Hello,

We build wrapping lines for tissue and kitchen rolls. Our customers want the next machine as well: a case packer that takes flat slotted cases, opens them, pushes a stack of packs in from the side, and closes and seals both ends. We expect to sell 20 a year.

The usual case is 600 mm long, 350 wide and 410 high, and weighs 20 kg when full. The machine must also take cases 300 to 600 long, 260 to 350 wide and 150 to 500 high. One operator should change the size by hand within an hour. We want 25 cases a minute when a case holds one layer.

Packs up to 170 mm high arrive on our conveyor at 790 mm above the floor. Full cases leave at 600 mm. The packs are soft and slippery, and must not topple or be crushed.

The machine must stand within 4.5 by 6.5 m, under a 2.6 m ceiling, and weigh less than 5 tonnes. Staff must be able to reach the place where cases are opened from both sides. Tissue dust settles everywhere, so we ask for IP54. The halls have 400 V three-phase sockets of 32 A and air at 6 bar; plan for 11 kW. Guards must meet ISO 13857 and light curtains ISO 13855, also where packs go in and cases come out.

Our own shop, a general sheet-metal and machine shop, will build it. There is no money for moulds, dies or casting patterns, and two fitters assemble each machine. It should cost us no more than €150,000 to build.

Please tell us early if any of this can't be met.

Kind regards,
Head of product, wrapping lines

**Design reasoning**

**A long push, and why I accept it**

The case lies with its open ends to the sides: 410 mm from mouth to mouth, 350 along the track and 600 high. A full one weighs 20 kg. At 25 a minute, I have 2.4 s for each.

Cases travel along a cell 1,760 wide and 3,760 long. The packs come in beside it, into a wing, and the pusher sends the stack across. I could lay the pack belt against the cell, but then nobody reaches the case opening from that side. So I leave room for a door whose leaf reaches 755 from its pivot, 35 outside the cell. Its edge swings to 2,550 from the cell's far side, and the belt's frame begins at 2,560 there. The price is a 2,300 mm push.

The stack must not run ahead of the pusher plate when this brakes. With a friction of 0.3, it slides from 0.3 × 9.81 = 2.9 m/s². I count on braking at 3, which leaves no margin on a guessed friction, so I must measure it on real packs and set the braking below it. At 3 m/s² the push takes about 1.4 s. A belt 750 mm nearer would save about a quarter of a second, which doesn't bring me to 2.4 s. I keep the door.

**Stacking soft packs**

The belt rises 4° over 2,410 mm, from 790 to 958 above the floor. A lift table takes each layer at 955 and raises it to 1,170, where two gates with seven fingers each close under it. The next layer comes in below. The simpler way is to lower the table and slide each layer on to the last, but soft packs would drag one another. The full stack goes down to 610, level with a trough that leads to the case.

Lift and pusher use the same kind of drive: a 10 Nm servo, a 5:1 gearbox and a 24-tooth pulley of 10 mm pitch. It gives 10 × 5 × 0.9 / 0.0382 = 1,180 N. The lift needs (20 + 18) × 9.81 = 373 N, with 18 kg allowed for the table and carriage. At 4 m/s the pusher has 590 N; braking some 65 kg, rotor included, takes 65 × 3 = 195 N. In a jam it can push with 1,600 N, at worst with a corner of its plate, 830 mm below its belt and 390 to the side. Four size 25 ball blocks, 130 apart along the rails, then take 1,600 × 0.83 / 0.13 / 2 = 5.1 kN each one way and 1,600 × 0.39 / 0.13 / 2 = 2.4 kN the other, about a third of what such blocks usually carry.

**Opening and carrying the case**

Blanks stand on two belts that fall 10° toward the gate. Two hundred blanks of 0.82 kg need 164 × 9.81 × (0.3 × 0.985 − 0.174) = 196 N. The 32 Nm worm gearmotor gives over 550 N on 110 mm pulleys.

Two arms with suction cups swing a blank 80° down on to the track while openers turn its upper panel by 90°. I allow 20 kg at 0.4 m for the arms: 78 Nm, against 140 Nm from the gearmotor. The opener cylinders give about 22 Nm at both ends of the swing; the board's creases must show whether that is enough.

A single lug chain would need its lugs moved by hand for every case width. I use two chains side by side, one with the trailing lugs and one with the leading lugs, each with its own servo. The pocket is then set at the panel. Each drive gives 8 × 10 × 0.95 / 0.1215 = 625 N, and four full cases at a friction of 0.4 need 314 N.

**Closing and sealing**

Four tuckers fold the side flaps while the case stands. Fixed rods fold the top and bottom flaps as it moves on. These flaps are 175 long on a 600 high end, so they end 250 mm apart on top of the side flaps. They share no seam that I could tape, and I seal with hot melt: one bead under each flap, then presses on the bottom flaps and rods over the top ones.

Here the cost limit decides. Tuckers, presses, funnel and gates only have two end positions, so they get air cylinders, and only five axes have servos. A 25 mm tucker cylinder pulls with 247 N on a lever of at least 40 mm: 9.9 Nm, or 47 N at the finger. Halfway through the return it can put up to 17 Nm on the shaft. The 32 mm press cylinders give 482 N at 6 bar, and I count on 400 N.

**Sizes by hand**

Motors on every setting would cost more than 20 machines a year can carry. Seven handwheels turn Tr20×4 spindles, whose 4° lead holds itself, and four of them have position counters. Two smaller wheels set the presses. The side beams take cases 120 to 600 from mouth to mouth, and the top tools take 120 to 600 upright. The upper carriage hangs on four 800 mm rods inside the frame, which keeps the machine under the ceiling.

Some pieces must still be changed: with the case, the pusher plate and the gate's mask among others, and with another stack width also the funnel frame, the trough and the lift table. Cases under 300 high take a longer rod behind the lane's near rail.

**Frame and shop**

For the beams I compare 120 mm square tube with 10 mm walls, about 34 kg/m, with a lipped channel folded from 6 mm sheet. The channel is 300 high at the top, weighs about 26 kg/m, and its open side takes the door switches and their leads. It wins on mass. The posts are the square tube.

Without dies or patterns, nearly everything is laser-cut and folded sheet, sawn bar, bent rod, or small milled and turned pieces. Laser parts need bends with an inside radius of 1.5 times the sheet, and threads that can be drilled afterwards. Frames are painted mild steel, the table and trough that packs slide on are stainless, most moving plates are aluminium, and most sliding blocks are acetal, which needs no oil in the dust. The panes are 8 mm polycarbonate.

I buy the motors, rails, chains, cylinders, screw jacks, glue unit, cabinet and safety devices.

**The two openings in the guard**

The tunnel over the belt begins 629 mm before the head drum, and an open mouth needs 850. A longer tunnel would hide the belt that the operator has to clear. So a light curtain of 30 mm resolution stands just inside, 605 from the drum. With a stopping time of 0.23 s, ISO 13855 asks for 1,600 × 0.23 + 8 × (30 − 14) = 496 mm, and I take 500. Two eyes at the lane's edges mute the lower beams only for a pack that covers both, and a plate closes the mouth beside the lane. A second curtain, of 14 mm resolution, guards the outlet.

**Cables, assembly and service**

The cabinet fills the corner behind the wing, so it adds no floor space. Cables run in trays under the base. Four valve blocks sit next to their cylinders, each with one air hose and one bus cable. Hoses to the moving beams hang in free loops.

The fitters bolt up the frame, then lower in the chain track and add the side beams and the upper carriage. Closing tools, lift, pusher and loader head follow. The magazine's bed is built on the bench and lowered in between its cheeks, then come the erector, the infeed, the panes, the cabinet and the cables; doors last. Seven doors open for service, and spliced belts can be replaced in place.

**Check against the brief**

The model that follows doesn't yet contain what this list leaves to be worked out. The outlet's curtain, the gap under the base, the wing-side door and the costing hold up its release.

- Output: missed. I work out 3.8 s for one layer, 16 a minute, and 6.6 s for three layers, 9 a minute, both with braking at 3 m/s²; gentler braking lowers both rates. The long push and the gentle braking cost this. A question to the buyer: will 16 a minute do, or should I work out how to load two cases at a time, which would cost money and floor space?
- Case sizes: within the range of the settings, with the changed pieces; folding and gluing the smallest cases are to be tested. Outside the requested range, a case over 420 high must be at least 250 long, or the upper carriage meets the presses.
- Change within an hour: to be tested. A new case needs changed pieces, and the magazine's height is set with the magazine empty.
- 20 kg cases: met by the drive figures above.
- Packs: met for height, as layers up to 190 fit under the gates. Toppling and crushing are to be tested. The stack for a case 600 long and 150 high tips at 9.81 × 150 / 600 = 2.5 m/s², so for every case lower than a third of its length the controller must brake the pusher at 2 m/s² instead of 3, which isn't in the model yet and costs some output. At a third, a stack tips at 9.81 / 3 = 3.3 m/s², too little above 3 for soft packs, so I have to work out gentler braking for cases just above a third too.
- Conveyor heights: met, 790 in and 600 out.
- Space: met, 4.0 by 5.8 m with the doors shut, and 2.36 m high.
- Mass: about 3,800 kg by estimate; to be weighed.
- Reach from both sides: met on the door side, missed on the wing side. There one stands in a bay of about 800 by 840 mm, and the open door, which stops at 90°, closes it behind one's back. I have to work out a stop that lets the leaf swing on to 180° and lie beside the magazine; working in the bay is then to be tested. The rod behind the lane's near rail is 500 long and will leave at least 560 mm beside that leaf for the way out. With a case 500 high, a rod of 690 would end about 370 mm from that leaf, too close; only cases under 300 high need that length, and there it leaves 570.
- IP54: not shown yet. The cabinet, its fans and its cable entry must carry that rating, and so must the motors, valves and sensors outside it; the whole machine is to be tested.
- Power: 11 kW draws 11,000 / (1.73 × 400) = 16 A at a power factor of 1, and stays within the 32 A down to a factor of 0.5. The motors add up to more but don't all pull at once; to be metered.
- Air at 6 bar: the tucker and opener figures use all of it. I still have to work out the loss in filters and hoses, and the air used.
- Guards: missed at the outlet. The inlet distance holds for 0.23 s. The outlet's curtain stands only 220 mm from the lugs' path, which allows 220 / 2,000 = 0.11 s. Both stopping times are to be measured. For the inlet's 0.23 s the outlet needs 2,000 × 0.23 = 460 mm, so its curtain must move 250 mm outward, 10 of them for the lugs' screw heads. I have to work out a housing that holds it there, closed at the sides, top and bottom. Under the base, a gap of 115 mm stays open. ISO 13857 asks for 850 mm behind such a gap, but the lugs turn within 250 mm of the cell's front and rear faces, so cover plates are needed there, and along the sides wherever a moving part can be reached within 850 mm.
- Cost: not costed, so the €150,000 isn't shown; the parts list and the shop's hours must be priced before release. Folded frames, air cylinders, hand settings and shared pieces serve it.

design.py (build123d, millimetres) builds the pieces and their assembly, and ends with product, the parts list, where each made piece names the folder of its shop programs. Its other words: bodies: what moves as one, the first standing still; joins: how the copies of a body hold; joints: a tree, each at 0 in the pose drawn; stops: copies that meet at the end of a range; loops: pins that close a linkage; couples: gears, screws, belts and cables; cables: drawn only; order: each copy with the way it comes from, and how far; show: about six seconds of the product at work; yearly: how many are made in a year; spec: the ratings, loads, sizes and flows of such a product; drives: what moves each axis; tools: tool points with their payload; tolerances: datums, sizes and fits that matter, by piece. Part 1 of 9:

FILE: design.py
"""Side-loading case packer for tissue packs: magazine, erector, lug chains, infeed, stack lift, pusher and closing units in a guarded cell."""

from collections import defaultdict
from contextlib import contextmanager
from functools import cache
from math import atan2, cos, degrees, hypot, pi, radians, sin, sqrt, tan

from build123d import *


X, Y, Z = Vector(1, 0, 0), Vector(0, 1, 0), Vector(0, 0, 1)  # x: door side to wing, y: the way the cases travel
CUT = Mode.SUBTRACT
BOTH = (-1, 1)

# Screws and keys; every screw and set screw goes in with medium thread-locker
PITCH = {4: 0.7, 5: 0.8, 6: 1, 8: 1.25, 10: 1.5, 12: 1.75, 16: 2, 20: 2.5, 32: 1.5}
CLEARANCE = {4: 4.5, 5: 5.5, 6: 6.6, 8: 9, 10: 11, 12: 13.5}
CAP_HEAD = {4: 7, 5: 8.5, 6: 10, 8: 13, 10: 16, 12: 18}  # ISO 4762
BUTTON_HEAD = {4: (7.6, 2.2), 5: (9.5, 2.75), 6: (10.5, 3.3), 8: (14, 4.4), 10: (17.5, 5.5)}  # ISO 7380
CAP_LENGTHS = {4: (), 5: (20, 35), 6: (20, 25, 40, 50, 60, 70), 8: (16, 20, 30, 40, 80), 10: (25, 35, 70), 12: (35,)}
BUTTON_LENGTHS = {4: (16,), 5: (8, 12), 6: (10, 16, 20), 8: (25,), 10: (16,), 12: ()}  # the sizes in stock; some come only with a button head
SET_SCREW_L = {6: 8, 8: 10}
KEYS = {14: (5, 5, 3), 20: (6, 6, 3.5), 25: (8, 7, 4), 30: (8, 7, 4), 35: (10, 8, 5), 40: (12, 8, 5)}  # DIN 6885: width, height, depth in the shaft
NUT_H, WASHER_T = 8.4, {6: 1.6, 8: 1.6, 10: 2}  # ISO 4032 M10; ISO 7093 and ISO 7089
SOFT_SEATS = ("Bush block", "Slide shoe", "Lift block", "Track bar", "Feed bed", "Press head", "Saddle lug", "Spindle block")  # acetal: threads in it are two diameters long
KEY_L = {"Key": {14: 28, 20: 28, 25: 32, 30: 32, 40: 40}, "Long key": {30: 70}}
DOWEL_D, DOWEL_L = 6, 12
JACK_LUG, JACK_GAP, JACK_SCREW_L, JACK_NUT_H = (20, 50, 16), 10, 80, 6.8  # an M8 screw in a lug tensions a belt or chain
FIT = 0.04  # a shaft is this much under the bore that it slides in
LEAD_IN = 0.8  # chamfer at the mouth of a bore
K_RADIUS = 1.5  # inside bend radius over sheet thickness

# Bought units, to catalogue sizes
FLANGED = {20: (90, 60, 11, 25, 10), 40: (144, 100, 15, 36, 12)}  # UCFL: hole pitch, width, foot, height, screw
COLLAR = {20: (32, 14, 6), 25: (40, 16, 8), 30: (45, 16, 8)}  # DIN 705: outside, width, set screw
INSERT_LIP = 10  # a bearing's inner ring stands out this far, with its set screw
RAIL_W, RAIL_H, RAIL_SEAT, RAIL_HOLE = 23, 22, 13, 7  # size 25 profile rail
BLOCK_W, BLOCK_L, BLOCK_H, BLOCK_HOLES = 48, 84, 40, 35
GEAR_FLANGE_T = 12
LEAD, SPINDLE_D, NUT_FLANGE, NUT_HOLES = 4, 20, 62, 23  # Tr20x4 with a flanged bronze nut, drawn without the thread
WHEEL_SHAFT = 14

# Cell and wing
CELL_W, CELL_L, TOP, CLEAR = 1760, 3760, 2300, 115
MID = CELL_W / 2
WING_Y, WING = 900, 2070
WING_END, WING_BACK = CELL_W + WING, WING_Y + WING
POST, POST_WALL, POST_CORNER, FOOT_PLATE_T, CAP_T, LINK_T = 120, 10, 15, 20, 12, 10
BEAM_T, BEAM_W, BEAM_LIP, TOP_BEAM, BASE_BEAM = 6, 115, 50, 300, 200
BASE_TOP, TOP_UNDER = CLEAR + BASE_BEAM, TOP - TOP_BEAM
END_T, END_HOLES, END_EDGE = 10, 28, 40
SIDE_SPAN, END_SPAN, WING_SPAN = (n - 2 * POST - 2 * END_T for n in (CELL_L, CELL_W, WING))
TIES = {SIDE_SPAN: range(750, 2751, 500), END_SPAN: range(105, 1306, 400), WING_SPAN: range(245, 1426, 590)}  # slots for cable ties in the beams' webs
TIE_ROWS = {TOP_BEAM: (63, 163), BASE_BEAM: (80,)}
WEB_WINDOW, RUNG = (240, 335), 6  # cable windows, from each end of a long beam, with rungs to tie the cables to
WINDOW_ROWS = {TOP_BEAM: range(40, 201, 40), BASE_BEAM: range(40, 97, 28)}
WING_WINDOW = (40, 90, 110, 182)
LIP_HOLES, LIP_HOLE_DROP = (105, 610, 1115, 1620, 2380, 2885, 3390), 38
BEARER, BEARER_WALL, BEARER_TOP, BEARER_EAR = 100, 8, 245, 75  # cross members that carry the stations
ACCESS_HOLE = 22  # in a bearer's underside, for the return strip's screw and its driver
TRANSPORT_Y = 2265
BEARERS_Y = (560, TRANSPORT_Y - 1230, TRANSPORT_Y, TRANSPORT_Y + 1230)
LANE_X = 3165  # middle of the product lane
BEARERS_X = (2200, 2620, LANE_X)
LOW_RAIL_X, LOW_RAIL_L, LOW_RAIL_H = 80, 1960, 75
STRAPS_Y, STRAP_W = (185, 975, 1780), 90
FASCIA_H, FASCIA_T, FASCIA_SCREWS = 210, 3, (95, 28)
ROOF_TUBE, ROOF_H, ROOF_INSET = 60, 50, 50
HANGERS_Y = (2470, 3130)
FRONT_ROOF_Y = 330
KICK_Y, KICK_X, KICK_Z, KICK_HANGERS = (2150, 3990), 25, 50, (2300, 3250)

# The case for which the machine is set, lying on its side
CASE_X, CASE_Y, CASE_Z, FLAP, CARD = 410, 350, 600, 175, 3
LOW_CASE_Z = 200
DECK, INDEX, FIRST_CASE = 600, 762, 283
LOAD_Y, TUCK_Y, PRESS_Y = (FIRST_CASE + CASE_Y / 2 + k * INDEX for k in (1, 2, 3))

# Lug chains: ISO 606 208B, 25.4 mm pitch, on 30-tooth sprockets
CHAIN_TEETH, CHAIN_PITCH_R, CHAIN_H, CHAIN_W, CHAIN_X = 30, 121.5, 11.8, 17, 25
CHAIN_LINK, CHAIN_INDEXES = 25.4, 9  # the loop is nine indexes of 30 links
CHAIN_Z, CHAIN_Y = 464, (268, 268 + (CHAIN_INDEXES * INDEX - round(CHAIN_TEETH * CHAIN_LINK)) / 2)
CHAIN_UNDER, CHAIN_OVER = CHAIN_Z + CHAIN_PITCH_R - CHAIN_H / 2, CHAIN_Z + CHAIN_PITCH_R + CHAIN_H / 2
TRACK_HALF, TRACK_T, TRACK_ENDS, TRACK_BAR, TRACK_BAR_H = 50, 8, (150, 3640), 1320, 25
# The far chain carries the trailing lugs and the near chain the leading ones. Each has its own servo, so the pocket takes any case.
STRAND_T, LUG_W, LUG_T, LUG_H, LUG_RELIEF, POCKET = 8, 90, 44, 62, 12, CASE_Y + 1
LUG_BACK = 70  # the trailing lugs wait this far back, 19 mm inside the arc of the case's edge, until the case is down
CHAINS = {-1: ("front lugs", "second "), 1: ("lugs", "")}
LUGS_Y = {1: [FIRST_CASE - LUG_T / 2 + k * INDEX for k in range(4)], -1: [FIRST_CASE + POCKET + LUG_T / 2 + k * INDEX for k in range(3)]}
TAKE_UP_T, TAKE_UP_L, TAKE_UP_SCREWS, TAKE_UP = 12, 170, ((-70, 30), (-44, 44)), 40  # the tail axle slides this far: 1.2% of the chain
LUG_NOTCH = (110, 45)  # width and depth of the lugs' way through the end beam
RETURN_STRIP, DECK_PLATE = (30, 15), (174, 400, 4)
TRACK_BAR_SCREWS = (60, TRACK_BAR / 2, TRACK_BAR - 60)
TRACK_BARS_Y = (sum(CHAIN_Y) / 2 - 60 - TRACK_BAR, sum(CHAIN_Y) / 2 + 60)
CARRY_ROLL_D, CARRY_ROLL_Y = 50, sum(CHAIN_Y) / 2
CHAIN_GEARBOX, CHAIN_MOTOR_DIP = 110, {-1: 24, 1: 27}  # the motors pass under the rear cross shaft

# Transport cheeks, and the side beams that the width spindles move between them
CHEEK_HALF, CHEEK_T, CHEEK_TOP, CHEEK_L = 654, 6, 502, 2690
CHEEK_ROWS, CHEEK_SCREWS = (132, 171, 210, 245), ((-1100, 159), (-1100, 225), (1095, 236), (1192, 236), (1288, 236))  # mounting places for options
COUNTER_STAND_OFF = 39
CROSS_Z, CROSS_Y, SPINDLE_DY = 430, (1315, 3085), 595  # the spindles stand 125 links apart, as those of the finger bar do
SIDE_X, SIDE_W, SIDE_TOP, SIDE_ENDS, SIDE_RANGE = 460, 150, 505, (960, 3320), (-145, 95)
HOSE_HOLE, HOSE_HOLE_X, HOSE_HOLES_Y = 44, 25, (1420, 2440)  # for the valves' supply and the glue hose
SHOE_L, SHOE_W, NUT_SHOE_X = 70, 80, 425
LINK_WHEEL_D, LINK_CHAIN_H = 54, 8  # chains that link two spindles, ISO 606 06B

# Closing tools on the side beams; x from the middle of the machine
TUCKER_X, TUCKER_Y, TUCKER_ARM, TUCKER_Z = 430, {-1: TUCK_Y - 75, 1: TUCK_Y + 37}, 212, 625
# The arm is a sickle, so its upright finger meets the flap's outer face nearer the crease than the edge, and the shank stays clear of the flap's edge.
TUCKER_KNEE, TUCKER_LAG = 190, 50  # the knee's radius, and its degrees behind the finger
TUCKER_FINGER = (56, 140, 12)  # a pointed folding plate: length, height, thickness
BUSH_H, BUSH_W, BUSH_L, BUSH_HOLES = 50, 36, 70, 25
LEVER_T, EYE_T = 20, 16
TUCKER_KEYS = (BUSH_H + 15, TUCKER_Z - SIDE_TOP + LEVER_T - 15)
TUCKER_CYLINDER, OPENER_CYLINDER = (25, 80, 215), (32, 100, 260)  # bore, stroke, pin to pin when retracted
PISTON_ROD = {25: 10, 32: 12}
TUCKER_THROW = TUCKER_CYLINDER[1] / 2  # the stroke turns the lever 45 degrees to each side
GUIDE_POST, GUN_POST = (515, 1915), (414, 2290, 525)  # x, y, length; for a lower case the gun's post slides down through the beam
GUN_X = 397
CLAMP_OFFSET = 22  # between the two bores of a cross clamp
FLAP_GUIDE_X, FLAP_GUIDE = 385, ((1880, 950), (2300, 1105))
GUIDE_WIRE, GUIDE_WIRES_AT = (8, 560), ((-5, -18), (-80, 18))  # diameter and length; each starts so far along and across the blade
SWIVEL_PINS, SWIVEL_T = ((-21, -30), (-21, 30)), 20  # for a low case the guide is turned half round, clear of the upper carriage
GUN_Z, GUN_HALF, NOZZLE_TILT = DECK + CASE_Z / 2, 115, 55  # the gun stands between the arcs of the top and bottom flaps
KEEPER_X, KEEPER_Z, KEEPER_T = CASE_X / 2 + CARD + 4, GUN_Z - 80, 3
PLOUGH_D, PLOUGH_BEND, THIN_ROD, THIN_BEND = 20, 40, 10, 20
TOP_KEEPER_Z, TOP_KEEPER = GUN_POST[2] - 18, ((0, -15, 0), (0, 40, 0), (199, 40, 0), (199, -85, 0), (179, -122, 0))  # from the gun's post, x inward
PLOUGH_AT, PLOUGH_BLOCK, LIFTER_OFFSET = (380, 2135, 12), (66, 40, 26), 16  # the low plough starts here, with the lifter beside it
LIFTER, LIFTER_LEAN = ((0, 0, 0), (0, 70, 0), (0, 640, 340)), 18
# The ploughs fold the flaps by some 55 degrees, clear of the glue jets, and shut them only when the whole case has passed the gun.
# Each is bent in one plane, and leans toward the case by the turn of its shank; so one shape serves both sides.
PLOUGH_HOLD, PLOUGH_SHUT = (228, GUN_POST[1] - CLAMP_OFFSET + CASE_Y + 12), (211, 2700)  # x of the inner face, and y
PLOUGH_START, PLOUGH_END = (PLOUGH_HOLD[0], 2560), (PLOUGH_SHUT[0], 2960)  # the high ploughs run on, and press the top flaps while the glue sets
LOW_LEAN, HIGH_LEAN = 52, 135  # from upright
LOW_PLOUGH = ((0, 0, 0), (0, 80, 0), *[(0, y - PLOUGH_AT[1], round((PLOUGH_AT[0] - x - THIN_ROD / 2) / sin(radians(LOW_LEAN))))
    for x, y in (PLOUGH_START, PLOUGH_HOLD, PLOUGH_SHUT)])
GUIDED = (110, 48, 12, 5)  # guided cylinder, 32 mm bore: width, height, yoke, gap
PRESS_STROKE, PRESS_PLATE, PRESS_Z = 80, (340, 90, 8), DECK + 115
PRESS_POSTS, PRESS_POST_D, PRESS_SHELF_T = (45, (10, 200)), 30, 10  # outward from the shelf's middle, and along it
# A setting wheel moves each press along two rods, to the middle of a case 230 to 400 wide; y from the press, z from the side beam
PRESS_X, PRESS_HALF, PRESS_BASE, PRESS_RANGE = 375, 60, 121, (-25, 60)
PRESS_RODS, PRESS_SPINDLE_Z, SETTING_WHEEL = ((-38, 146), (38, 146)), 217, (100, 66)
SADDLE_Y, SADDLE_T, SADDLE_FOOT_T, PRESS_HEAD_Y, PRESS_NECK = (-60, 126), 15, 30, (306, 376), 38
PRESS_REST_Y, YOKE_H = SADDLE_Y[0] + PRESS_RANGE[0] - SADDLE_FOOT_T, 41
LEVER_STUD = 32
SHELF_Z = PRESS_Z - GUIDED[1] / 2 - SIDE_TOP  # the seat of a press or counter cylinder, over the side beam
COUNTER_STROKE, COUNTER_PLATE = 200, (240, 150, 12)  # closes the case's far end while it is loaded
BACKSTOP_HALF, BACKSTOP_FOOT = 172, 42
FUNNEL_STROKE, FUNNEL_X, FUNNEL_T, PADDLE_T = PRESS_STROKE, 507, 15, 2
# Six spring leaves lean in, so that their tips enter the flaps with 23 mm to spare on each side; the stack presses them open.
PADDLE_LEAN, PADDLE_L, HOLDER_L, LEAF_T = 12, 125, 25, 0.5
LEAF_ROOT, LEAF_TIP = 280, 252  # widths; each side of the funnel has two leaves
FUNNEL_W, FUNNEL_Z, FUNNEL_RIM = 338, (606, 1194), 74
FUNNEL_SHELF = 20
OUTLET_RAIL = (3000, 3745, 660, 705)

# The magazine's frame: x across, y down the bed, z up the blank, from the middle of the first blank's lower edge
TILT = 10
BLANK_AT = (MID, -195, 770)
BED_FRAME = Pos(*BLANK_AT) * Rot(-TILT, 0, 0)
BLANK_W, BLANK_H = CASE_X + 2 * FLAP, CASE_Y + CASE_Z

# Pick arms and openers, from the pick shaft
PICK_AT, PICK_SWING, PICK_SHAFT = (200, -340), 90 - TILT, 40
PICK_BRACKET_X, PICK_BRACKET_T, PICK_GEARBOX, PICK_KEYS, SOLE_T = 220, 20, 130, (25, 70, 115), 10
ARM_X, ARM_T, HUB_L, HUB_HOLES = 120, 20, 40, 23
CUP_H, ARM_CUPS, OPENER_CUPS = 45, (490, 620), (186, 256)
# The opener's pivot lies as far below the fold as behind it. So the cups slide 7 mm at most, which their bellows take,
# and 90 degrees break the fold over by 9 degrees, so that the case stands square when they let go.
OPENER_OFFSET, OPENER_T, OPENER_THROW = 16, 15, OPENER_CYLINDER[1] / 2
OPENER_AT = (OPENER_OFFSET - PICK_AT[0], CASE_Y - PICK_AT[1] - OPENER_OFFSET)
OPENER_EYE = (OPENER_AT[0] + OPENER_THROW, OPENER_AT[1] - OPENER_THROW - OPENER_CYLINDER[2])
PICK_Y, PICK_Z = (round(v, 3) for v in tuple((BED_FRAME * Pos(0, *PICK_AT)).position)[1:])

# Belt axes of the lift and the pusher: travel along y, carriage toward +z
AXIS_W, AXIS_T, AXIS_FLANGE, RAIL_X, CARRIAGE_T = 250, 8, 80, 85, 20
SPACER_T, BLOCK_THREAD = 13, 8  # the spacers make room for the belt's clamp plate; a ball block is tapped this deep
CARRIAGE_Z, CARRIAGE_Y = BLOCK_H + SPACER_T, 1440  # a carriage's back: over the mounting face, and in the machine
AXIS_FACE = CARRIAGE_Y + CARRIAGE_Z  # y of both axes' mounting faces
PULLEY_D, PULLEY_H, BELT_W, BELT_T = 70, 34, 25, 4.5  # 24 teeth, AT10: the root circle, and the belt over its teeth
PULLEY_Z = 10
BELT_Z = PULLEY_Z + (PULLEY_H - BELT_W) / 2
CLAMP_PLATE, CLAMP_T, CLAMP_SQUEEZE = (160, 50, 10), 20, 0.2  # the standard AT10 plate: eight teeth on each end of the belt
IDLER_TRAVEL, TENSION_BLOCK = (-12, 8), (40, 15)  # to tighten and to slacken
BUFFER = (36, 50, 32)
PLANET, PLANET_HOLES, COLUMN_T = 120, 47, 12
LIFT_STROKE, LIFT_LOW, LIFT_PULLEYS, LIFT_COLUMN = 560, 610, (315, 1145), (BEARER_TOP + COLUMN_T, 1208)
LIFT_CARRIAGE, LIFT_RAIL = (380, 585), (370, 785, 60)  # bottom, top; start, length, screw pitch
TABLE_X, TABLE_SIDES, TABLE_T, STACK_Y = LANE_X + 3, (-398, 212), 3, 320  # the table's edges from the column's middle: layers up to 600 long
TABLE_BRACKET_T = 15
CARRIAGE_SIDES = (TABLE_SIDES[0] + TABLE_T + TABLE_BRACKET_T, TABLE_SIDES[1] - TABLE_T - TABLE_BRACKET_T)
STOP_SIDES, STOP_Y, STOP_FLANGE, STOP_FOOT_T = (CARRIAGE_SIDES[0] + 6, CARRIAGE_SIDES[1] - 6), LOAD_Y + STACK_Y / 2 + 3, 26, 12
LAYER_EYE = (160, 1000)
GATE_FINGERS, GATE_FINGER_W, GATE_LIP = range(-315, 166, 80), 40, 38  # across the whole table, which is notched to pass them
PUSH_STROKE, PUSH_Z, PUSH_OUT = 2300, 1500, 1300
PUSH_FACE, PUSH_REACH = MID + CASE_X / 2 + PUSH_STROKE - PUSH_OUT, PUSH_STROKE - SIDE_RANGE[0] + 5  # 5 mm into the shortest case
PUSH_BEAM, PUSH_PULLEYS, PUSH_CARRIAGE, PUSH_RAIL = (905, 3762), (965, 3690), (3480 - PUSH_OUT, 3700 - PUSH_OUT), (1020, 2690, 60)
ARM_BLOCK, STAY, STAY_T = (100, 60, 80), (470, 440), 8  # the stay's run and rise
PUSH_PLATE, PUSH_PLATE_Z, ARM_PLATE_T = (286, 536, 12), DECK + CASE_Z / 2, 20  # the plate passes between the tips of the funnel's leaves
RAM, RAM_Z = (60, 40), DECK + 60  # in the middle of the lowest case, so that it passes under the funnel's top at every height
RAM_FLANGE, RAM_SCREWS = (120, 56), ((-46, 46), (-16, 16))
DEAD_PLATE, DEAD_WALL = (1500, TABLE_X + TABLE_SIDES[0] - 8), 150
GATE_Z, GATE_Y, GATE_STROKE = 1220, 203, 50  # layer gates: shelf, and yoke from the middle of the stack; shut, each presses 10 mm into the layer
GATE_LIP_Z = LIFT_LOW + LIFT_STROKE - 7  # the fingers close under the raised table; layers up to 190 high come in under them
PACK_GATE_Y, PACK_GATE_Z = 1048, (820, 952)  # rises in the gap between belt and table: its yoke and its edge

# Stack fence: a level frame on an upright rail at the wing's corner post, set to the height of the raised layers
FENCE_TOP, FENCE_RAIL_Y, FENCE_BLOCKS_Z, FENCE_SLIDE = 1720, 975, (1452, 1622), (70, (1415, 1675), 12)  # the slide's width, ends, thickness
FENCE_RANGE = (-70, FENCE_TOP + 1 - BLOCK_L / 2 - FENCE_BLOCKS_Z[1])
FENCE_ARM_X, FENCE_ARM_Y, FENCE_ARM_T = (3185, WING_END - POST - BLOCK_H + 2), FENCE_RAIL_Y - FENCE_SLIDE[0] / 2, 10
FENCE_ARMS_Z, FENCE_H = (1415, 1570), 100
FENCE_X, FENCE_Y, FENCE_T = (2790, 3200, 3330), LOAD_Y - STACK_Y / 2 - 9, 6  # tip, step and root

# Upper carriage and the frame that it hangs in; x from the middle of the machine
HANGER_X, HANGER, HANGER_WALL, HANGER_BAR_T, HANGER_BAR_Z, HANGER_BAR_Y = 410, 60, 8, 15, (1360, 1486), (2335, 3175)
TOP_RODS_Y, TOP_ROD_Z, TOP_RANGE = (2385, 3050), (1170, 1970), (-480, 20)  # cases 120 to 620 high
TOP_SIDE_X, TOP_SIDE_T, TOP_SIDE_Y, TOP_SIDE_Z = HANGER_X + HANGER / 2 + 5, 10, (1990, 3270), (1140, 1290)
ROD_OFFSET, ROD_BLOCK_L, ROD_BLOCK_W = 20, 40, 70
TOP_ROD_X, GUIDE_Z = TOP_SIDE_X + TOP_SIDE_T + ROD_OFFSET, 1436
FLAT_W, FLAT_T = 80, 20
HOLD_DOWN_X, HOLD_DOWN_Y, HOLD_DOWN_Z, HOLD_DOWN_T, HOLD_DOWN_RAMP = 100, (2135, 3600), DECK + CASE_Z + 1, 10, (70, 30)
TOP_ROLLS_Y, TOP_ROLL_D, TOP_BELT = (2095, 3225), 50, (150, 2)  # an idle belt between the rails runs with the cases
TOP_ROLL_Z, TOP_TAKE_UP, ROLL_BLOCK = HOLD_DOWN_Z + TOP_BELT[1] + TOP_ROLL_D / 2, (-12, 20), (12, 70, 50)
ENTRY_TIE, ENTRY_BAR, ENTRY_LINK = (2041, 1224), (2005, 1272), (60, 25)  # y and z of the two round bars; x and width of their link
ENTRY_GUIDE, ENTRY_BEND = ((-TOP_SIDE_X, 0, 0), (125, 0, 0), (165, -25, -61), (165, -180, -61), (165, -225, -40)), 40
BRACE_Z = (1530, 2150)
TOP_JACK, TOP_SPINDLE_Y, TOP_LINK_Z = (2960, 1420), 2560, 1460  # two spindles, 42 links apart, with the carriage's centre of mass between them
JACK, JACK_HOLES, JACK_REACH, LIFT_SPINDLE_L, TOP_WHEEL_X = 70, 26, 630, 645, 690
HIGH_PLOUGH_AT = (320, TOP_RODS_Y[0] - 30, TOP_SIDE_Z[1] - FLAT_T - ROD_OFFSET)
HIGH_PLOUGH = ((0, 0, 0), (0, 85, 0), *[(0, y - HIGH_PLOUGH_AT[1], round((HIGH_PLOUGH_AT[0] - x - PLOUGH_D / 2) / sin(radians(HIGH_LEAN))))
    for x, y in (PLOUGH_START, PLOUGH_HOLD, PLOUGH_SHUT, PLOUGH_END)])

# Loader head: one handwheel sets hold-down, squaring leaf, tip guide and the funnel's top to the case's height; x from the middle of the machine
LOADER_X, LOADER_JACK_Z, LOADER_WHEEL, LOADER_COUNTER_X, LOADER_RANGE = 85, 1320, 325, -160, (-480, 0)  # cases 120 to 600 high
LOADER_RODS_Y, LOADER_Z, LOADER_T = (LOAD_Y - 100, LOAD_Y + 80), 1245, 15
LOADER_SHELF_Z = LOADER_JACK_Z + JACK / 2
LOADER_YOKE_Z = LOADER_SHELF_Z + FLAT_T + BUSH_H - LOADER_RANGE[0]
LOADER_ARM_X, LOADER_ARM_Y = (-480, 200), (975, 1045)
NOSE_X, NOSE_Y, NOSE_T = -105, (950, 1440), 15  # the hold-down arm: inner face, ends, thickness
SQUARING_AT, SQUARING_LEAN, SQUARING_LEAF = (LOAD_Y + CASE_Y / 2 - 78, DECK + CASE_Z + 46), 30, (120, 130, 0.8)
TIP_X, TIP_T, TIP_HANGER_T, TIP_FLANGE = -BLANK_W / 2 - 3, 4, 8, 75
TIP_Y, TIP_Z, TIP_PRONG_Z, TIP_LEGS = (700, 1410), (1125, 1172), (1032, 1058), ((850, 905), (930, LOADER_ARM_Y[1] - 10))
FORK_X, FORK_Z, FORK_T, FORK_SLOT = (40, 650), 1235, 10, 10.3  # the slotted bar that lifts the funnel's top
BRIDGE_T, BRIDGE_GAP, BRIDGE_Y, BRIDGE_SCREWS_Z, PIN_SLOT = 15, 0.2, 222, (1102, 1212), 11  # the funnel's top slides in two slots of its frame

# Magazine, in its own frame
CHEEK_X, MAG_CHEEK_TOP, MAG_CHEEK_FRONT, MAG_CHEEK_LOW = MID - POST, -240, -550, -760
MAG_BARS = ((-516, -301), (-495, -668))  # y and z of the two ties between the cheeks
APRON_Y, APRON_Z = 30, (-640, -250)
BED_X, BED_T, BED_Y, BED_Z, BED_RANGE = 620, 10, (-835, -20), (-210, -5), (-50, 120)  # keeps the fold of a case 230 to 400 wide at the openers
BED_SHAFTS_Y, BED_SPINDLES_Y, BED_SHAFT_Z = (-785, -260), {-1: -525, 1: -665}, -135
GATE_X, GATE_PLATE_Y, GATE_TOP = BED_X + BED_T, (-215, -20), 1100
LIFT_X, LIFT_Y, LIFT_ROD_DY, LIFT_ROD_END, LIFT_PAD_Z = 681, -352, 92, -620, (-48, -28)  # the spindles stand 143 links apart
LIFT_BLOCK_Z, LINK_Z, LIFT_FOOT_T = (-395, -345), -255, 12
LIFT_BORES = (25.05, 30)  # for a rod and for the nut
LIFT_TOWER_W, LIFT_TOWER_TOP = 64, LIFT_BLOCK_Z[0] + 140  # the rods' bores are this long, as they alone keep the bed from pitching
FEED_X, FEED_PLATE_T, FEED_GAP, FEED_Y, FEED_D, FEED_BELT = 145, 12, 56, (-880, -62), 110, (50, 3)
FEED_TAIL_D, FEED_GEARBOX, FEED_CARRIER = 64, 70, (-68, -110)  # the carrier is a slim bar over a second one on the shafts
FEED_Z, FEED_TAIL_Z = (-d / 2 - FEED_BELT[1] for d in (FEED_D, FEED_TAIL_D))
FEED_OUT, FEED_IN = FEED_X + FEED_GAP / 2 + FEED_PLATE_T, FEED_X - FEED_GAP / 2 - FEED_PLATE_T
GUIDE_X, GUIDE_T, GUIDE_TOP, GUIDE_END, GUIDE_SHOE = BLANK_W / 2 + 2, BEAM_T, 140, -1116, 82
GUIDE_RANGE = (FEED_OUT + SHOE_L / 2 - GUIDE_SHOE - GUIDE_X, BED_X - SHOE_L / 2 - GUIDE_SHOE - GUIDE_X)  # blanks 272 to 1,002 wide
GUIDE_SEAT = BED_SHAFT_Z + SIDE_TOP - BEAM_T - CROSS_Z
BACKING_Y, BACKING_ROD, BACKING_ROD_Z, BACKING_TOP, BACKING_LEG = -345, (-1095, -170), 62, 455, 90
FINGER_X, FINGER_Z, FINGER_RANGE, FINGER_ROD_Y, FINGER_JACK = 203, BLANK_H + 15, (-710, 50), -172, (-70, 48)  # blanks 240 to 1,000 high
FINGER_W, FINGER_GAP, FINGER_PRONG, STOP_HEAD = 50, 18, 160, 6  # the heads of its M6 screws stop the finger bar at the top
FINGER_RODS_Z = (FINGER_Z - BUSH_H + FINGER_RANGE[0] - ROD_BLOCK_L, FINGER_Z + FLAT_T + FINGER_RANGE[1])
FINGER_LINK_Z, GATE_TIE_Z, SPINDLE_BLOCK_Z = GATE_TOP + 2, GATE_TOP - 24, 30
MASK_Y, MASK_Z, MASK_GAP = 10, (20, 1090), (10, 25)  # its window clears the blank by this much at the sides and the top
FILLER_W, FILLER_Z = 114, (560, 1790)
HOOD_Y, HOOD_LOW = 45, 1880

# Infeed belt, in its own frame: y up the belt from the tail roller's axis
INFEED_X, INFEED_SLOPE, INFEED_L = 3000, 4, 2410
INFEED_FRAME = Pos(INFEED_X, -1400, 757) * Rot(INFEED_SLOPE, 0, 0)
INFEED_HALF, INFEED_SIDE_T, INFEED_BELT, ROLLER_D, INFEED_GEARBOX = 400, 10, (780, 3), 60, 110
INFEED_OUT = INFEED_HALF + INFEED_SIDE_T
BRIDGES_Y, BRIDGE_TOP, BRIDGE_BAR, UPRIGHT = (580, 1710), 285, 28, (15, 56)
NEAR_RAIL, FAR_RAIL, RAIL_Z = (380 - CASE_X + 2 * CARD, 257), (380, 0), (63, 80)  # x of the face and y of the start; heights of the two rails
SKIRTS = {"Long skirt": (420, 1318, -173, -237), "Rear skirt": (1336, 1700, -237, -255)}  # from, to, and the depth at each end
SKIRT_TIE, INFEED_SHEET = (1447, -168), 4
RAILS_H, RAIL_ROD_L, HANGER_HOLES = (44, 40), 500, range(-335, 226, 40)  # the near rail sets lanes of 294 to 600, and with a rod of 690 those from 115
TUNNEL_Y, TUNNEL_TOP, TUNNEL_HOLE = (1748, 2310), 268, (1870, 170)
TUNNEL_SCREWS_Y, TUNNEL_HEEL = (1785, 2235), (2275, 15)  # the heel is cut back for a screw of the bed
# A light curtain stands just inside the tunnel's mouth; its lowest beams pass through holes in the lane's rails
INLET_Y, INLET_BEAMS, BEAM_HOLE = 1772, range(50, 231, 20), 10
INLET_Z, INLET_FIELD = (INLET_BEAMS[0] + INLET_BEAMS[-1]) / 2, INLET_BEAMS[-1] - INLET_BEAMS[0]
STICK_T, STICK_Y, STICK_L, STICK_SCREWS, STICK_SOCKET = 15, (-10, 26), 210, (16, (-80, 30)), (10, 12, 92)  # socket: diameter, length, height
INLET_MASK_Y, INLET_MASK_GAP, INLET_MASK_SCREWS = BRIDGES_Y[1] + 25, (14, 4), (0, 5, 10, 14)  # gaps beside the lane and under it; holes of the bridge
MUTING_X, MUTING_Z = (NEAR_RAIL[0] + 25, FAR_RAIL[0] - 25), 242  # only a pack that fills the lane covers both muting eyes
ROOF_LEADS_X, ROOF_TIES_Y = (-384, -378, -372), (1950, 2220)  # three leads are tied under the tunnel's roof
RETURN_ROLL, TRACKING_TAB = (645, -ROLLER_D - INFEED_BELT[1]), (595, 682)  # lifting one end steers the belt
LEG_Y, LEG_W, STAND_Z, STAND_FEET = -985, 75, (190, 215), 370
TRESTLE_Y, TRESTLE_T, TRESTLE_TOP = WING_Y + 22, 12, 868
EYE_BAR, EYE_ARM_Z, EYE_REACH, EYE_LINK_H, PACK_EYE = 15, (70, 315), 90, 30, (32, 105, 205)  # the sleeve: width, bottom, top

# Doors and fixed panes
PANE_T, STILE, HINGE_OUT, HINGE_T, DOOR_PLAY = 8, 30, 35, 15, 3  # the lower pivot holds a door both ways; the upper one only guides it
TARGET_T, DOOR_STOP, STILE_STRIP, MEETINGS_Y = 8, (20, 36), (4, 12, 180), (1020, 2785)
PIVOT_Y, POST_GROMMET, BUTTON_LEAD_Z = 25, 10, TOP_UNDER + 150
DOOR_Z, PANE_SCREWS_Z, LOCK_SCREWS_Z = (215, TOP - 2), (345, 810, 1280, 1745, 2185), (280, 2228, 2258)
LEAVES = {"Corner pane": 965, "Grip pane": 965, "Short lock pane": 755}  # width from the pivot
LOCK_STILES, GRIP_STILE = {965: 940, 755: 700}, 880  # from the pivot; a leaf that runs toward the rear has the lock stile
DOORS = (  # name, pane, module, beam, post or None, y of the pivot, the way that it runs along y
    ("front door", "Corner pane", "cell", 3, 0, PIVOT_Y, 1), ("second door", "Grip pane", "cell", 3, None, 1958, -1),
    ("third door", "Short lock pane", "cell", 3, None, 2012, 1), ("rear door", "Corner pane", "cell", 3, 3, CELL_L - PIVOT_Y, -1),
    ("side door", "Short lock pane", "cell", 1, 1, PIVOT_Y, 1),
    ("front wing door", "Corner pane", "wing", 1, 1, WING_Y + PIVOT_Y, 1), ("rear wing door", "Grip pane", "wing", 1, 2, WING_Y + 1960, -1),
)
BUTTONS_Y, BUTTONS_Z = (33, 77), (1060, 1360)
FIXED_Z, FIXED_W = (BASE_TOP - 45, TOP_UNDER - 2), 775
CROSS_BEAM_Z, OUTLET_HALF, PACKED_Y = 1375, 250, 3765
SLOTTED_RAIL, SLOTTED_RAIL_Z = (1270, 44, 12), CROSS_BEAM_Z + 43
CURTAIN_X, CURTAIN_Y, CURTAIN_TOP, RAIL_SLIDER = 333, CELL_L - 40, CROSS_BEAM_Z - 18, (50, 6)
REAR_PANE_X = 64
OUTLET_T, OUTLET_RIM, GUARD_GAP = 3, 50, 6  # the rear panes meet under the outlet table, and close the way to the chains
OUTLET_WING_Z, OUTLET_WING_L = (145, 1390), 215

# Cabinet, air and glue
CABINET_X, CABINET_W, CABINET_D, CABINET_H, CABINET_WALL, PLINTH = CELL_W + 30, 1170, 400, 2100, 2, 100
PANEL_Y, PANEL_T, PANEL_Z = 25, 5, (480, 1960)
PANEL_SCREWS, PANEL_HOLE = ((80, CABINET_W - 80), (PANEL_Z[0] + 30, PANEL_Z[1] - 30)), 10.5  # wide holes take up the cabinet's scatter
CABLE_SLOT_X, CABLE_SLOT_Z = (2260, 2760), (362, 420)
ENTRY_T, ENTRY_RIM = 17, 20
DEVICES = {  # width, depth, height, then x and z of each copy's lower edge
    "Servo drive": (64, 220, 300, [(x, 620) for x in range(2380, 2661, 70)]),
    "Inverter": (64, 160, 200, [(2730, 620), (2310, 620)]),
    "Power supply": (90, 125, 130, [(2660, 1150)]),
    "Controller": (220, 110, 130, [(2420, 1150)]),
    "Safety controller": (110, 115, 130, [(2200, 1150)]),
    "Contactor": (55, 120, 130, [(2400, 1480), (2480, 1480)]),
    "Isolator": (150, 130, 130, [(2760, 1480)]),
    "Breaker row": (170, 75, 90, [(x, 1790) for x in (2380, 2590, 2790)]),
}
TOUCH_PANEL, TOUCH_PANEL_AT = (320, 420), (2400, 1450)
VENT, VENT_DEPTH, VENTS = 224, 100, ((250, 400), (250, CABINET_H - 200))  # cut-out, and places in the door
MAINS_PLUG_AT, GLAND, GLAND_Z, SWITCH_KNOB = (3150, 3250), 32, 250, 64
TRAY_W, TRAY_Z, TRAY_Y, TRAY_X = 260, 55, 2680, 1130
AIR_UNIT_X, AIR_UNIT_Y, AIR_UNIT_Z, AIR_INLET = 215, 545, 485, (3330, 82)
AIR_MODULES, AIR_HOSE_Z = (-95, 5, 105), BEARER_TOP + 12  # filter regulator, fine filter, dump valve
VALVES, CASE_EYE_Y, CASE_EYE_TURN = (70, 130, 62), LOAD_Y - 225, 20  # the eye is turned toward the outside of the case's trailing flap
VALVE_PORTS, LEAD_GAP = (-40, -24, -8, 8, 24, 40), 7  # a switch lead runs this far beside its hose
EJECTOR_X, EJECTOR = 1190, (80, 70, 95)
EYE, BLANK_EYES_Y, BLANK_EYE_Z = (11, 20, 32), {"blank eye": -25, "guard eye": -150}, -28  # the machine stops while 150 mm of blanks still close the gate
MELTER, MELTER_AT, MELTER_SHELF_T = (300, 420, 430), (1440, CELL_L + 270, 158), 10  # outside the guard, where it is filled while the machine runs

# Cables and hoses: diameter and colour
POWER, FEEDBACK, BUS, SIGNAL, MAINS = (12, "#e07818 rubber"), (8, "#3f9a4a rubber"), (7, "#8a8c8f rubber"), (5, "#b5b7ba rubber"), (20, "black rubber")
FEED_POWER = (8, SIGNAL[1])
AIR, TWIN, VACUUM, GLUE = (10, "#d5d8dc plastic"), (8, "#c8ccd0 plastic"), (6, "#c8ccd0 plastic"), (22, "#c4c6c9 rubber")
EARTH, FEEDER, BRANCH = (6, "#8fb830 rubber"), (14, "black rubber"), (10, "black rubber")  # 10, 4 x 6 and 4 x 1.5 mm2
BEND_RADIUS = 3.3  # diameters
SLOT_Z, LANE_Z, CROSSING_Z = 380, 78, 200  # through the cabinet's back, in the trays, between the bearers
TERMINAL_Y, BYPASS_Y = WING_BACK + 90, WING_BACK + 300

TUCKERS = [f"{side} {end} tucker" for side in ("near", "far") for end in ("rear", "front")]


# Sketch and feature helpers


def across(axis, at):
    """The sketch plane square to an axis; its two sizes are the other axes, in the order x, y, z."""
    return Plane.YZ.offset(at) if axis == X else Plane.XZ.offset(-at) if axis == Y else Plane.XY.offset(at)


def grid(*rows):
    """Every combination of the given places."""
    points = [()]
    for row in rows:
        points = [(*p, v) for p in points for v in (row if isinstance(row, (list, tuple, range)) else [row])]
    return points


def pm(half, middle=0):
    return (middle - half, middle + half)


def rect(u0, u1, v0, v1, r=0, mode=Mode.ADD):
    with Locations(((u0 + u1) / 2, (v0 + v1) / 2)):
        if r:
            RectangleRounded(abs(u1 - u0), abs(v1 - v0), r, mode=mode)
        else:
            Rectangle(abs(u1 - u0), abs(v1 - v0), mode=mode)


def discs(d, *centres, mode=Mode.ADD):
    with Locations(*(centres or [(0, 0)])):
        Circle(d / 2, mode=mode)


def holes(d, *centres):
    discs(d, *centres, mode=CUT)


def slot(width, a, b, mode=Mode.ADD):
    with Locations(((a[0] + b[0]) / 2, (a[1] + b[1]) / 2)):
        SlotCenterToCenter(hypot(b[0] - a[0], b[1] - a[1]), width, rotation=degrees(atan2(b[1] - a[1], b[0] - a[0])), mode=mode)


def outline(*corners, r=0, mode=Mode.ADD):
    """A polygon with all its corners rounded."""
    if sum(a[0] * b[1] - a[1] * b[0] for a, b in zip(corners, corners[1:] + corners[:1])) < 0:
        corners = corners[::-1]
    face = Face(Wire.make_polygon(corners))
    add(face.fillet_2d(r, face.vertices()) if r else face, mode=mode)


def tube(w, h, wall, corner=None):
    """A hollow section: cold-formed, EN 10219, or hot-finished with a tighter corner, EN 10210."""
    corner = corner or 2 * wall
    RectangleRounded(w, h, corner)
    RectangleRounded(w - 2 * wall, h - 2 * wall, corner - wall, mode=CUT)


def folded(t, *corners):
    """The section of a folded sheet: one face runs through the corners, and the metal lies to the left of it."""
    points = [Vector(*c) for c in corners]
    ways = [(b - a).normalized() for a, b in zip(points, points[1:])]
    lefts = [Z.cross(w) for w in ways]
    faces = []
    for off in (0, t):
        edges, here = [], points[0] + lefts[0] * off
        for corner, w0, w1, n0, n1 in zip(points[1:], ways, ways[1:], lefts, lefts[1:]):
            turn = 1 if w0.cross(w1).Z > 0 else -1
            r = K_RADIUS * t + (t if turn > 0 else 0)
            back = r * tan(radians(w0.get_angle(w1)) / 2)
            start, end = corner - w0 * back + n0 * off, corner + w1 * back + n1 * off
            edges += [Edge.make_line(here, start), Edge.make_tangent_arc(start, w0, end)]
            here = end
        faces.append(edges + [Edge.make_line(here, points[-1] + lefts[-1] * off)])
    ends = [Edge.make_line(p, p + n * t) for p, n in ((points[0], lefts[0]), (points[-1], lefts[-1]))]
    face = Face(Wire(faces[0] + faces[1] + ends))
    add(face if face.normal_at().Z > 0 else -face)


def steps(start, *lengths, bore=0, edge=0.5):
    """Half the section of a turned piece: (diameter, length) from start along z, with chamfered ends."""
    points, z = [], start
    for d, length in lengths:
        points += [(d / 2, z), (d / 2, z + length)]
        z += length
    (r0, z0), (r1, z1) = points[0], points[-1]
    if edge:
        points = [(r0 - edge, z0), (r0, z0 + edge), *points[1:-1], (r1, z1 - edge), (r1 - edge, z1)]
    r = bore / 2
    outline(*points, *([(r + edge, z1), (r, z1 - edge), (r, z0 + edge), (r + edge, z0)] if bore and edge else [(r, z1), (r, z0)]))


def keyed_bore(d, mode=CUT):
    """A hub's bore with its keyway, DIN 6885."""
    width, height, depth = KEYS[d]
    discs(d, mode=mode)
    rect(0, d / 2 + height - depth + 0.2, *pm(width / 2), mode=mode)


def keyseats(d, *places, kind="Key"):
    """Seats for parallel keys on the +x side of a shaft along z, DIN 6885."""
    width, _, depth = KEYS[d]
    with BuildSketch(across(X, d / 2 - depth)) as seats:
        with Locations(*[(0, z) for z in places]):
            SlotOverall(KEY_L[kind][d], width, rotation=90)
    extrude(seats.sketch, amount=depth, dir=X, mode=CUT)


def lead_ins(*diameters):
    """Chamfers both mouths of the bores of these sizes."""
    chamfer([e for e in edges().filter_by(GeomType.CIRCLE) if e.is_closed and any(abs(2 * e.radius - d) < 0.001 for d in diameters)], LEAD_IN)


def bent_rod(d, corners, radius):
    with BuildLine() as path:
        FilletPolyline(*corners, radius=radius)
    with BuildSketch(Plane(corners[0], z_dir=Vector(corners[1]) - Vector(corners[0]))) as section:
        Circle(d / 2)
    sweep(section.sketch, path.wire())


def hull(d0, a, d1, b):
    """Two circles and their tangents: a lever's outline."""
    way = Vector(*b) - Vector(*a)
    lean = (d0 - d1) / 2 / way.length
    out = [way.normalized() * lean + Z.cross(way.normalized()) * (s * sqrt(1 - lean**2)) for s in BOTH]
    discs(d0, a)
    discs(d1, b)
    outline(*[tuple(Vector(*c) + n * (d / 2))[:2] for c, d, n in ((a, d0, out[0]), (b, d1, out[0]), (b, d1, out[1]), (a, d0, out[1]))])


def belt_loop(d, t, span):
    """A belt of thickness t round two wheels of diameter d."""
    slot(d + 2 * t, (0, 0), (span, 0))
    slot(d, (0, 0), (span, 0), mode=CUT)

def screw_holes(piece):
    """Drills a piece for the screws that the layout puts through it or into it."""
    drills = []
    for mouth, inward, d, depth, thread in HOLES[piece]:
        profile = [(0, 0), (d / 2, 0), (d / 2, depth), (0, depth)]
        if thread == "blind":
            core, bottom = (d - PITCH[d]) / 2, depth + 3 * PITCH[d]
            profile[3:] = [(core, depth), (core, bottom), (0, bottom + core / tan(radians(59)))]
        drills.append(Plane(mouth, z_dir=inward).location * Solid.revolve(Plane.XZ * Face(Wire.make_polygon(profile)), 360, Axis.Z))
    if drills:
        add(drills, mode=CUT)


def rail_holes(length, pitch):
    count = int((length - 40) // pitch) + 1
    return [length / 2 + (k - (count - 1) / 2) * pitch for k in range(count)]


def on_bed(y, z):
    """A place in the cell's side view, in the magazine's frame."""
    return tuple((BED_FRAME.inverse() * Pos(MID, y, z)).position)[1:]


# Pieces


def flange_housing(d):
    """Two-bolt flange housing, its foot on z = 0."""
    pitch, width, foot, height, screw = FLANGED[d]
    for side in BOTH:
        with BuildSketch(across(Z, 0)) as section:
            hull(width, (0, 0), 2.4 * screw, (side * pitch / 2, 0))
        extrude(section.sketch, amount=foot, dir=Z)
    with BuildSketch(Plane.XZ) as section:
        steps(foot, (width - 2, height - foot - 4), (width - 10, 4), edge=0)
    revolve(section.sketch, axis=Axis.Z)
    with BuildSketch(across(Z, 0)) as section:
        discs(d + 14.2)
    extrude(section.sketch, amount=height, dir=Z, mode=CUT)


def bearing_ring(d):
    """The extended inner ring of a sealed bearing insert."""
    with BuildSketch(Plane.XZ) as section:
        steps(2, (d + 14, FLANGED[d][3] + INSERT_LIP - 2), bore=d)
    revolve(section.sketch, axis=Axis.Z)


def parallel_key(d, kind="Key"):
    with BuildSketch(across(Z, 0)) as section:
        SlotOverall(KEY_L[kind][d], KEYS[d][0])
    extrude(section.sketch, amount=KEYS[d][1], dir=Z)


def servo(axis, start, length, size=100):
    """A servo motor along y or z: flange, stator, encoder cap, and its power and feedback sockets on the +x side."""
    for begin, long, side, r in ((0, 14, size, 8), (14, length - 54, size - 8, 20), (length - 40, 40, size - 14, 24)):
        with BuildSketch(across(axis, start + begin)) as section:
            RectangleRounded(side, side, r)
        extrude(section.sketch, amount=long, dir=axis)
    for back in (22, 62):
        with BuildSketch(across(X, size / 2 - 12)) as socket:
            discs(24, (start + length - back, 0) if axis == Y else (0, start + length - back))
        extrude(socket.sketch, amount=32, dir=X)


def angle_gearbox(size, bore):
    """A right-angle gearbox round a hollow shaft along z, with a square flange on z = 0."""
    with BuildSketch(across(Z, 0)) as section:
        RectangleRounded(size + 36, size + 36, 10)
    extrude(section.sketch, amount=GEAR_FLANGE_T, dir=Z)
    with BuildSketch(across(Z, GEAR_FLANGE_T)) as section:
        RectangleRounded(size, size, 12)
    extrude(section.sketch, amount=size, dir=Z)
    with BuildSketch(across(Z, GEAR_FLANGE_T + size)) as section:
        discs(size - 14)
    extrude(section.sketch, amount=5, dir=Z)
    with BuildSketch(across(Y, size / 2)) as section:
        discs(size - 14, (0, GEAR_FLANGE_T + size / 2))
    extrude(section.sketch, amount=50, dir=Y)
    with BuildSketch(across(Z, 0)) as section:
        discs(bore + 20.2)
    extrude(section.sketch, amount=size + 20, dir=Z, mode=CUT)


def hollow_shaft(size, bore):
    with BuildSketch(across(Z, 2)) as section:
        discs(bore + 20)
        keyed_bore(bore)
    extrude(section.sketch, amount=size + 30, dir=Z)


def handwheel(d):
    """Three-spoke handwheel with a revolving handle; the hub stands on z = 0."""
    with BuildSketch(Plane.XZ) as section:
        discs(20, (d / 2 - 10, 30))
    revolve(section.sketch, axis=Axis.Z)
    with BuildSketch(across(Z, 0)) as section:
        discs(34)
    extrude(section.sketch, amount=34, dir=Z)
    for turn in (60, 180, 300):
        with BuildSketch(across(Z, 25)) as section:
            slot(14, (0, 0), ((d / 2 - 12) * cos(radians(turn)), (d / 2 - 12) * sin(radians(turn))))
        extrude(section.sketch, amount=9, dir=Z)
    with BuildSketch(across(Z, 30)) as section:
        discs(12, (d / 2 - 10, 0))
    extrude(section.sketch, amount=18, dir=Z)
    with BuildSketch(across(Z, 48)) as section:
        discs(21, (d / 2 - 10, 0))
    extrude(section.sketch, amount=62, dir=Z)
    fillet(faces().sort_by(Axis.Z)[-1].edges(), 8)
    with BuildSketch(across(Z, 0)) as section:
        keyed_bore(WHEEL_SHAFT, Mode.ADD)
    extrude(section.sketch, amount=34, dir=Z, mode=CUT)


@cache
def make_housing_20():
    """Flange bearing housing, 20 mm."""
    with BuildPart() as part:
        flange_housing(20)
        screw_holes("Housing 20")
    return part.part


@cache
def make_ring_20():
    """Bearing insert, 20 mm."""
    with BuildPart() as part:
        bearing_ring(20)
        screw_holes("Ring 20")
    return part.part


@cache
def make_housing_40():
    """Flange bearing housing, 40 mm."""
    with BuildPart() as part:
        flange_housing(40)
        screw_holes("Housing 40")
    return part.part


@cache
def make_ring_40():
    """Bearing insert, 40 mm."""
    with BuildPart() as part:
        bearing_ring(40)
        screw_holes("Ring 40")
    return part.part


@cache
def make_nut_m10():
    """Nut of a through bolt."""
    with BuildPart() as part:
        with BuildSketch(across(Z, 0)):
            RegularPolygon(8, 6, major_radius=False)
            holes(10)
        extrude(amount=NUT_H, dir=Z)
    return part.part


@cache
def make_nut_m8():
    """Locks a tension screw."""
    with BuildPart() as part:
        with BuildSketch(across(Z, 0)):
            RegularPolygon(6.5, 6, major_radius=False)
            holes(8)
        extrude(amount=JACK_NUT_H, dir=Z)
    return part.part


@cache
def make_large_washer():
    """Spreads a screw's force on plastic."""
    with BuildPart() as part:
        with BuildSketch(across(Z, 0)):
            discs(18)
            holes(6.4)
        extrude(amount=WASHER_T[6], dir=Z)
    return part.part


@cache
def make_washer_m8():
    """Lies under a screw on the infeed's sides."""
    with BuildPart() as part:
        with BuildSketch(across(Z, 0)):
            discs(16)
            holes(8.4)
        extrude(amount=WASHER_T[8], dir=Z)
    return part.part


@cache
def make_washer_m10():
    """Lies under a screw of a flange bearing."""
    with BuildPart() as part:
        with BuildSketch(across(Z, 0)):
            discs(20)
            holes(10.5)
        extrude(amount=WASHER_T[10], dir=Z)
    return part.part


@cache
def make_key_14():
    """Key for a 14 mm shaft."""
    with BuildPart() as part:
        parallel_key(14)
    return part.part


@cache
def make_key_20():
    """Key for a 20 mm shaft."""
    with BuildPart() as part:
        parallel_key(20)
    return part.part


@cache
def make_key_25():
    """Key for a 25 mm shaft."""
    with BuildPart() as part:
        parallel_key(25)
    return part.part


@cache
def make_key_40():
    """Key for a 40 mm shaft."""
    with BuildPart() as part:
        parallel_key(40)
    return part.part


@cache
def make_long_key_30():
    """Key of the chain gearmotor: 65 MPa on its flank at peak torque."""
    with BuildPart() as part:
        parallel_key(30, "Long key")
    return part.part


@cache
def make_collar_20():
    """Shaft collar, 20 mm."""
    with BuildPart() as part:
        with BuildSketch(Plane.XZ):
            steps(0, COLLAR[20][:2], bore=20)
        revolve(axis=Axis.Z)
        screw_holes("Collar 20")
    return part.part


@cache
def make_collar_25():
    """Shaft collar, 25 mm."""
    with BuildPart() as part:
        with BuildSketch(Plane.XZ):
            steps(0, COLLAR[25][:2], bore=25)
        revolve(axis=Axis.Z)
        screw_holes("Collar 25")
    return part.part


@cache
def make_collar_30():
    """Shaft collar, 30 mm."""
    with BuildPart() as part:
        with BuildSketch(Plane.XZ):
            steps(0, COLLAR[30][:2], bore=30)
        revolve(axis=Axis.Z)
        screw_holes("Collar 30")
    return part.part


@cache
def make_handwheel():
    """Format handwheel, 125 mm."""
    with BuildPart() as part:
        handwheel(125)
        screw_holes("Handwheel")
    return part.part


@cache
def make_large_handwheel():
    """Handwheel for the magazine's height, 160 mm."""
    with BuildPart() as part:
        handwheel(160)
        screw_holes("Large handwheel")
    return part.part


def post_tube():
    with BuildSketch(across(Z, FOOT_PLATE_T)) as section:
        tube(POST, POST, POST_WALL, POST_CORNER)
    extrude(section.sketch, amount=TOP - CLEAR - FOOT_PLATE_T - CAP_T, dir=Z)


def channel(height, length, windows=False, lip_holes=()):
    """A lipped channel along y, open toward -x, with cable-tie slots in its web."""
    with BuildSketch(across(Y, 0)) as section:
        folded(BEAM_T, (0, 0), (BEAM_W, 0), (BEAM_W, height), (0, height), (0, height - BEAM_LIP))
    extrude(section.sketch, amount=length, dir=Y)
    rows = WINDOW_ROWS[height]
    with BuildSketch(across(X, BEAM_W - BEAM_T)) as cuts:
        for y, z in grid(TIES[length], TIE_ROWS[height]):
            slot(8, (y, z - 12), (y, z + 12))
            discs(9, (y - 28, z + 8))
            discs(7, (y - 14, z - 6))
        for y0, y1 in (WEB_WINDOW, [length - y for y in WEB_WINDOW]) if windows else ():
            for z in rows:
                rect(y0, y1, z, z + rows.step - RUNG, 4)
    extrude(cuts.sketch, amount=BEAM_T, dir=X, mode=CUT)
    if lip_holes:
        with BuildSketch(across(X, 0)) as cuts:
            discs(6, *grid([y for y in lip_holes if y < length], height - LIP_HOLE_DROP))
        extrude(cuts.sketch, amount=BEAM_T, dir=X, mode=CUT)


def end_plate(height):
    with BuildSketch(across(Y, 0)) as section:
        rect(0, POST, 0, height, 2)
        rect(*pm(22, POST / 2), END_EDGE + 25, height - END_EDGE - 25, 6, CUT)
    extrude(section.sketch, amount=END_T, dir=Y)


@cache
def make_front_post():
    """Corner post at the magazine."""
    with BuildPart() as part:
        post_tube()
        screw_holes("Front post")
    return part.part


@cache
def make_rear_post():
    """Corner post at the outlet."""
    with BuildPart() as part:
        post_tube()
        screw_holes("Rear post")
    return part.part


@cache
def make_wing_post():
    """Corner post of the wing."""
    with BuildPart() as part:
        post_tube()
        screw_holes("Wing post")
    return part.part


@cache
def make_foot_plate():
    """Closes a post and takes the levelling foot."""
    with BuildPart() as part:
        with BuildSketch(across(Z, 0)):
            RectangleRounded(POST, POST, POST_CORNER)
        extrude(amount=FOOT_PLATE_T, dir=Z)
        screw_holes("Foot plate")
    return part.part


@cache
def make_post_cap():
    """Closes the top of a post, with a vent for welding."""
    with BuildPart() as part:
        with BuildSketch(across(Z, 0)):
            RectangleRounded(POST, POST, POST_CORNER)
            holes(12, (20, 20))
        extrude(amount=CAP_T, dir=Z)
        screw_holes("Post cap")
    return part.part


@cache
def make_foot():
    """Levelling foot."""
    with BuildPart() as part:
        with BuildSketch(Plane.XZ):
            outline((0, 0), (40, 0), (40, 6), (16, 26), (10, 26), (10, 184), (9, 185), (0, 185))
        revolve(axis=Axis.Z)
        with BuildSketch(across(Z, 26)):
            RegularPolygon(12, 6, major_radius=False)
        extrude(amount=14, dir=Z)
    return part.part


@cache
def make_nut_m20():
    """Locknut of a foot."""
    with BuildPart() as part:
        with BuildSketch(across(Z, 0)):
            RegularPolygon(15, 6, major_radius=False)
            holes(20)
        extrude(amount=10, dir=Z)
    return part.part


@cache
def make_door_side_top_beam():
    """Top beam over the doors."""
    with BuildPart() as part:
        channel(TOP_BEAM, SIDE_SPAN, True, LIP_HOLES)
        screw_holes("Door side top beam")
    return part.part


@cache
def make_wing_side_top_beam():
    """Top beam next to the wing."""
    with BuildPart() as part:
        channel(TOP_BEAM, SIDE_SPAN, True)
        screw_holes("Wing side top beam")
    return part.part


@cache
def make_end_top_beam():
    """Top beam over the magazine and over the outlet."""
    with BuildPart() as part:
        channel(TOP_BEAM, END_SPAN)
        screw_holes("End top beam")
    return part.part


@cache
def make_wing_top_beam():
    """Top beam of the wing."""
    with BuildPart() as part:
        channel(TOP_BEAM, WING_SPAN, lip_holes=LIP_HOLES)
        with BuildSketch(across(X, BEAM_W - BEAM_T)):
            rect(*WING_WINDOW, 6)
        extrude(amount=BEAM_T, dir=X, mode=CUT)
        screw_holes("Wing top beam")
    return part.part


@cache
def make_door_side_base_beam():
    """Base beam under the doors."""
    with BuildPart() as part:
        channel(BASE_BEAM, SIDE_SPAN, True, (620, 2410, 2920))
        screw_holes("Door side base beam")
    return part.part


@cache
def make_wing_side_base_beam():
    """Base beam next to the wing."""
    with BuildPart() as part:
        channel(BASE_BEAM, SIDE_SPAN, True)
        screw_holes("Wing side base beam")
    return part.part


@cache
def make_end_base_beam():
    """Base beam under the magazine and under the outlet."""
    with BuildPart() as part:
        channel(BASE_BEAM, END_SPAN)
        with BuildSketch(across(Y, (END_SPAN - LUG_NOTCH[0]) / 2)):
            rect(BEAM_W - LUG_NOTCH[1], BEAM_W, BASE_BEAM - LUG_NOTCH[1], BASE_BEAM)
        extrude(amount=LUG_NOTCH[0], dir=Y, mode=CUT)
        screw_holes("End base beam")
    return part.part


@cache
def make_wing_base_beam():
    """Base beam of the wing."""
    with BuildPart() as part:
        channel(BASE_BEAM, WING_SPAN)
        screw_holes("Wing base beam")
    return part.part


@cache
def make_top_end_plate():
    """Welded to each end of a top beam, with a cable window."""
    with BuildPart() as part:
        end_plate(TOP_BEAM)
        screw_holes("Top end plate")
    return part.part


@cache
def make_base_end_plate():
    """Welded to each end of a base beam, with a cable window."""
    with BuildPart() as part:
        end_plate(BASE_BEAM)
        screw_holes("Base end plate")
    return part.part


@cache
def make_cell_bearer():
    # Cross member of the cell's base
    with BuildPart() as part:
        with BuildSketch(across(X, END_T)):
            tube(BEARER, BEARER, BEARER_WALL)
        extrude(amount=CELL_W - 2 * BEAM_W - 2 * END_T, dir=X)
        screw_holes("Cell bearer")
    return part.part


@cache
def make_wing_bearer():
    # Cross member of the wing's base
    with BuildPart() as part:
        with BuildSketch(across(X, END_T)):
            tube(BEARER, BEARER, BEARER_WALL)
        extrude(amount=WING - 2 * BEAM_W - 2 * END_T, dir=X)
        screw_holes("Wing bearer")
    return part.part


@cache
def make_bearer_flange():
    # Welded to each end of a cross member
    with BuildPart() as part:
        with BuildSketch(across(X, 0)):
            RectangleRounded(2 * BEARER_EAR + 36, BEARER + 16, 6)
            holes(12)
        extrude(amount=END_T, dir=X)
        screw_holes("Bearer flange")
    return part.part


@cache
def make_wing_link():
    # Ties the wing to the cell, above and below
    with BuildPart() as part:
        with BuildSketch(across(Z, 0)):
            rect(-70, 40, -45, 45, 6)
        extrude(amount=LINK_T, dir=Z)
        screw_holes("Wing link")
    return part.part


@cache
def make_low_rail():
    """Rail under the base for the forks of a lift truck."""
    with BuildPart() as part:
        with BuildSketch(across(Y, -LOW_RAIL_L / 2)):
            folded(4, (0, -LOW_RAIL_H), (0, -4), (70, -4))
        extrude(amount=LOW_RAIL_L, dir=Y)
        with BuildSketch(across(X, -4)):
            discs(12, *grid((-790, 0, 790), -40))
        extrude(amount=8, dir=X, mode=CUT)
        screw_holes("Low rail")
    return part.part
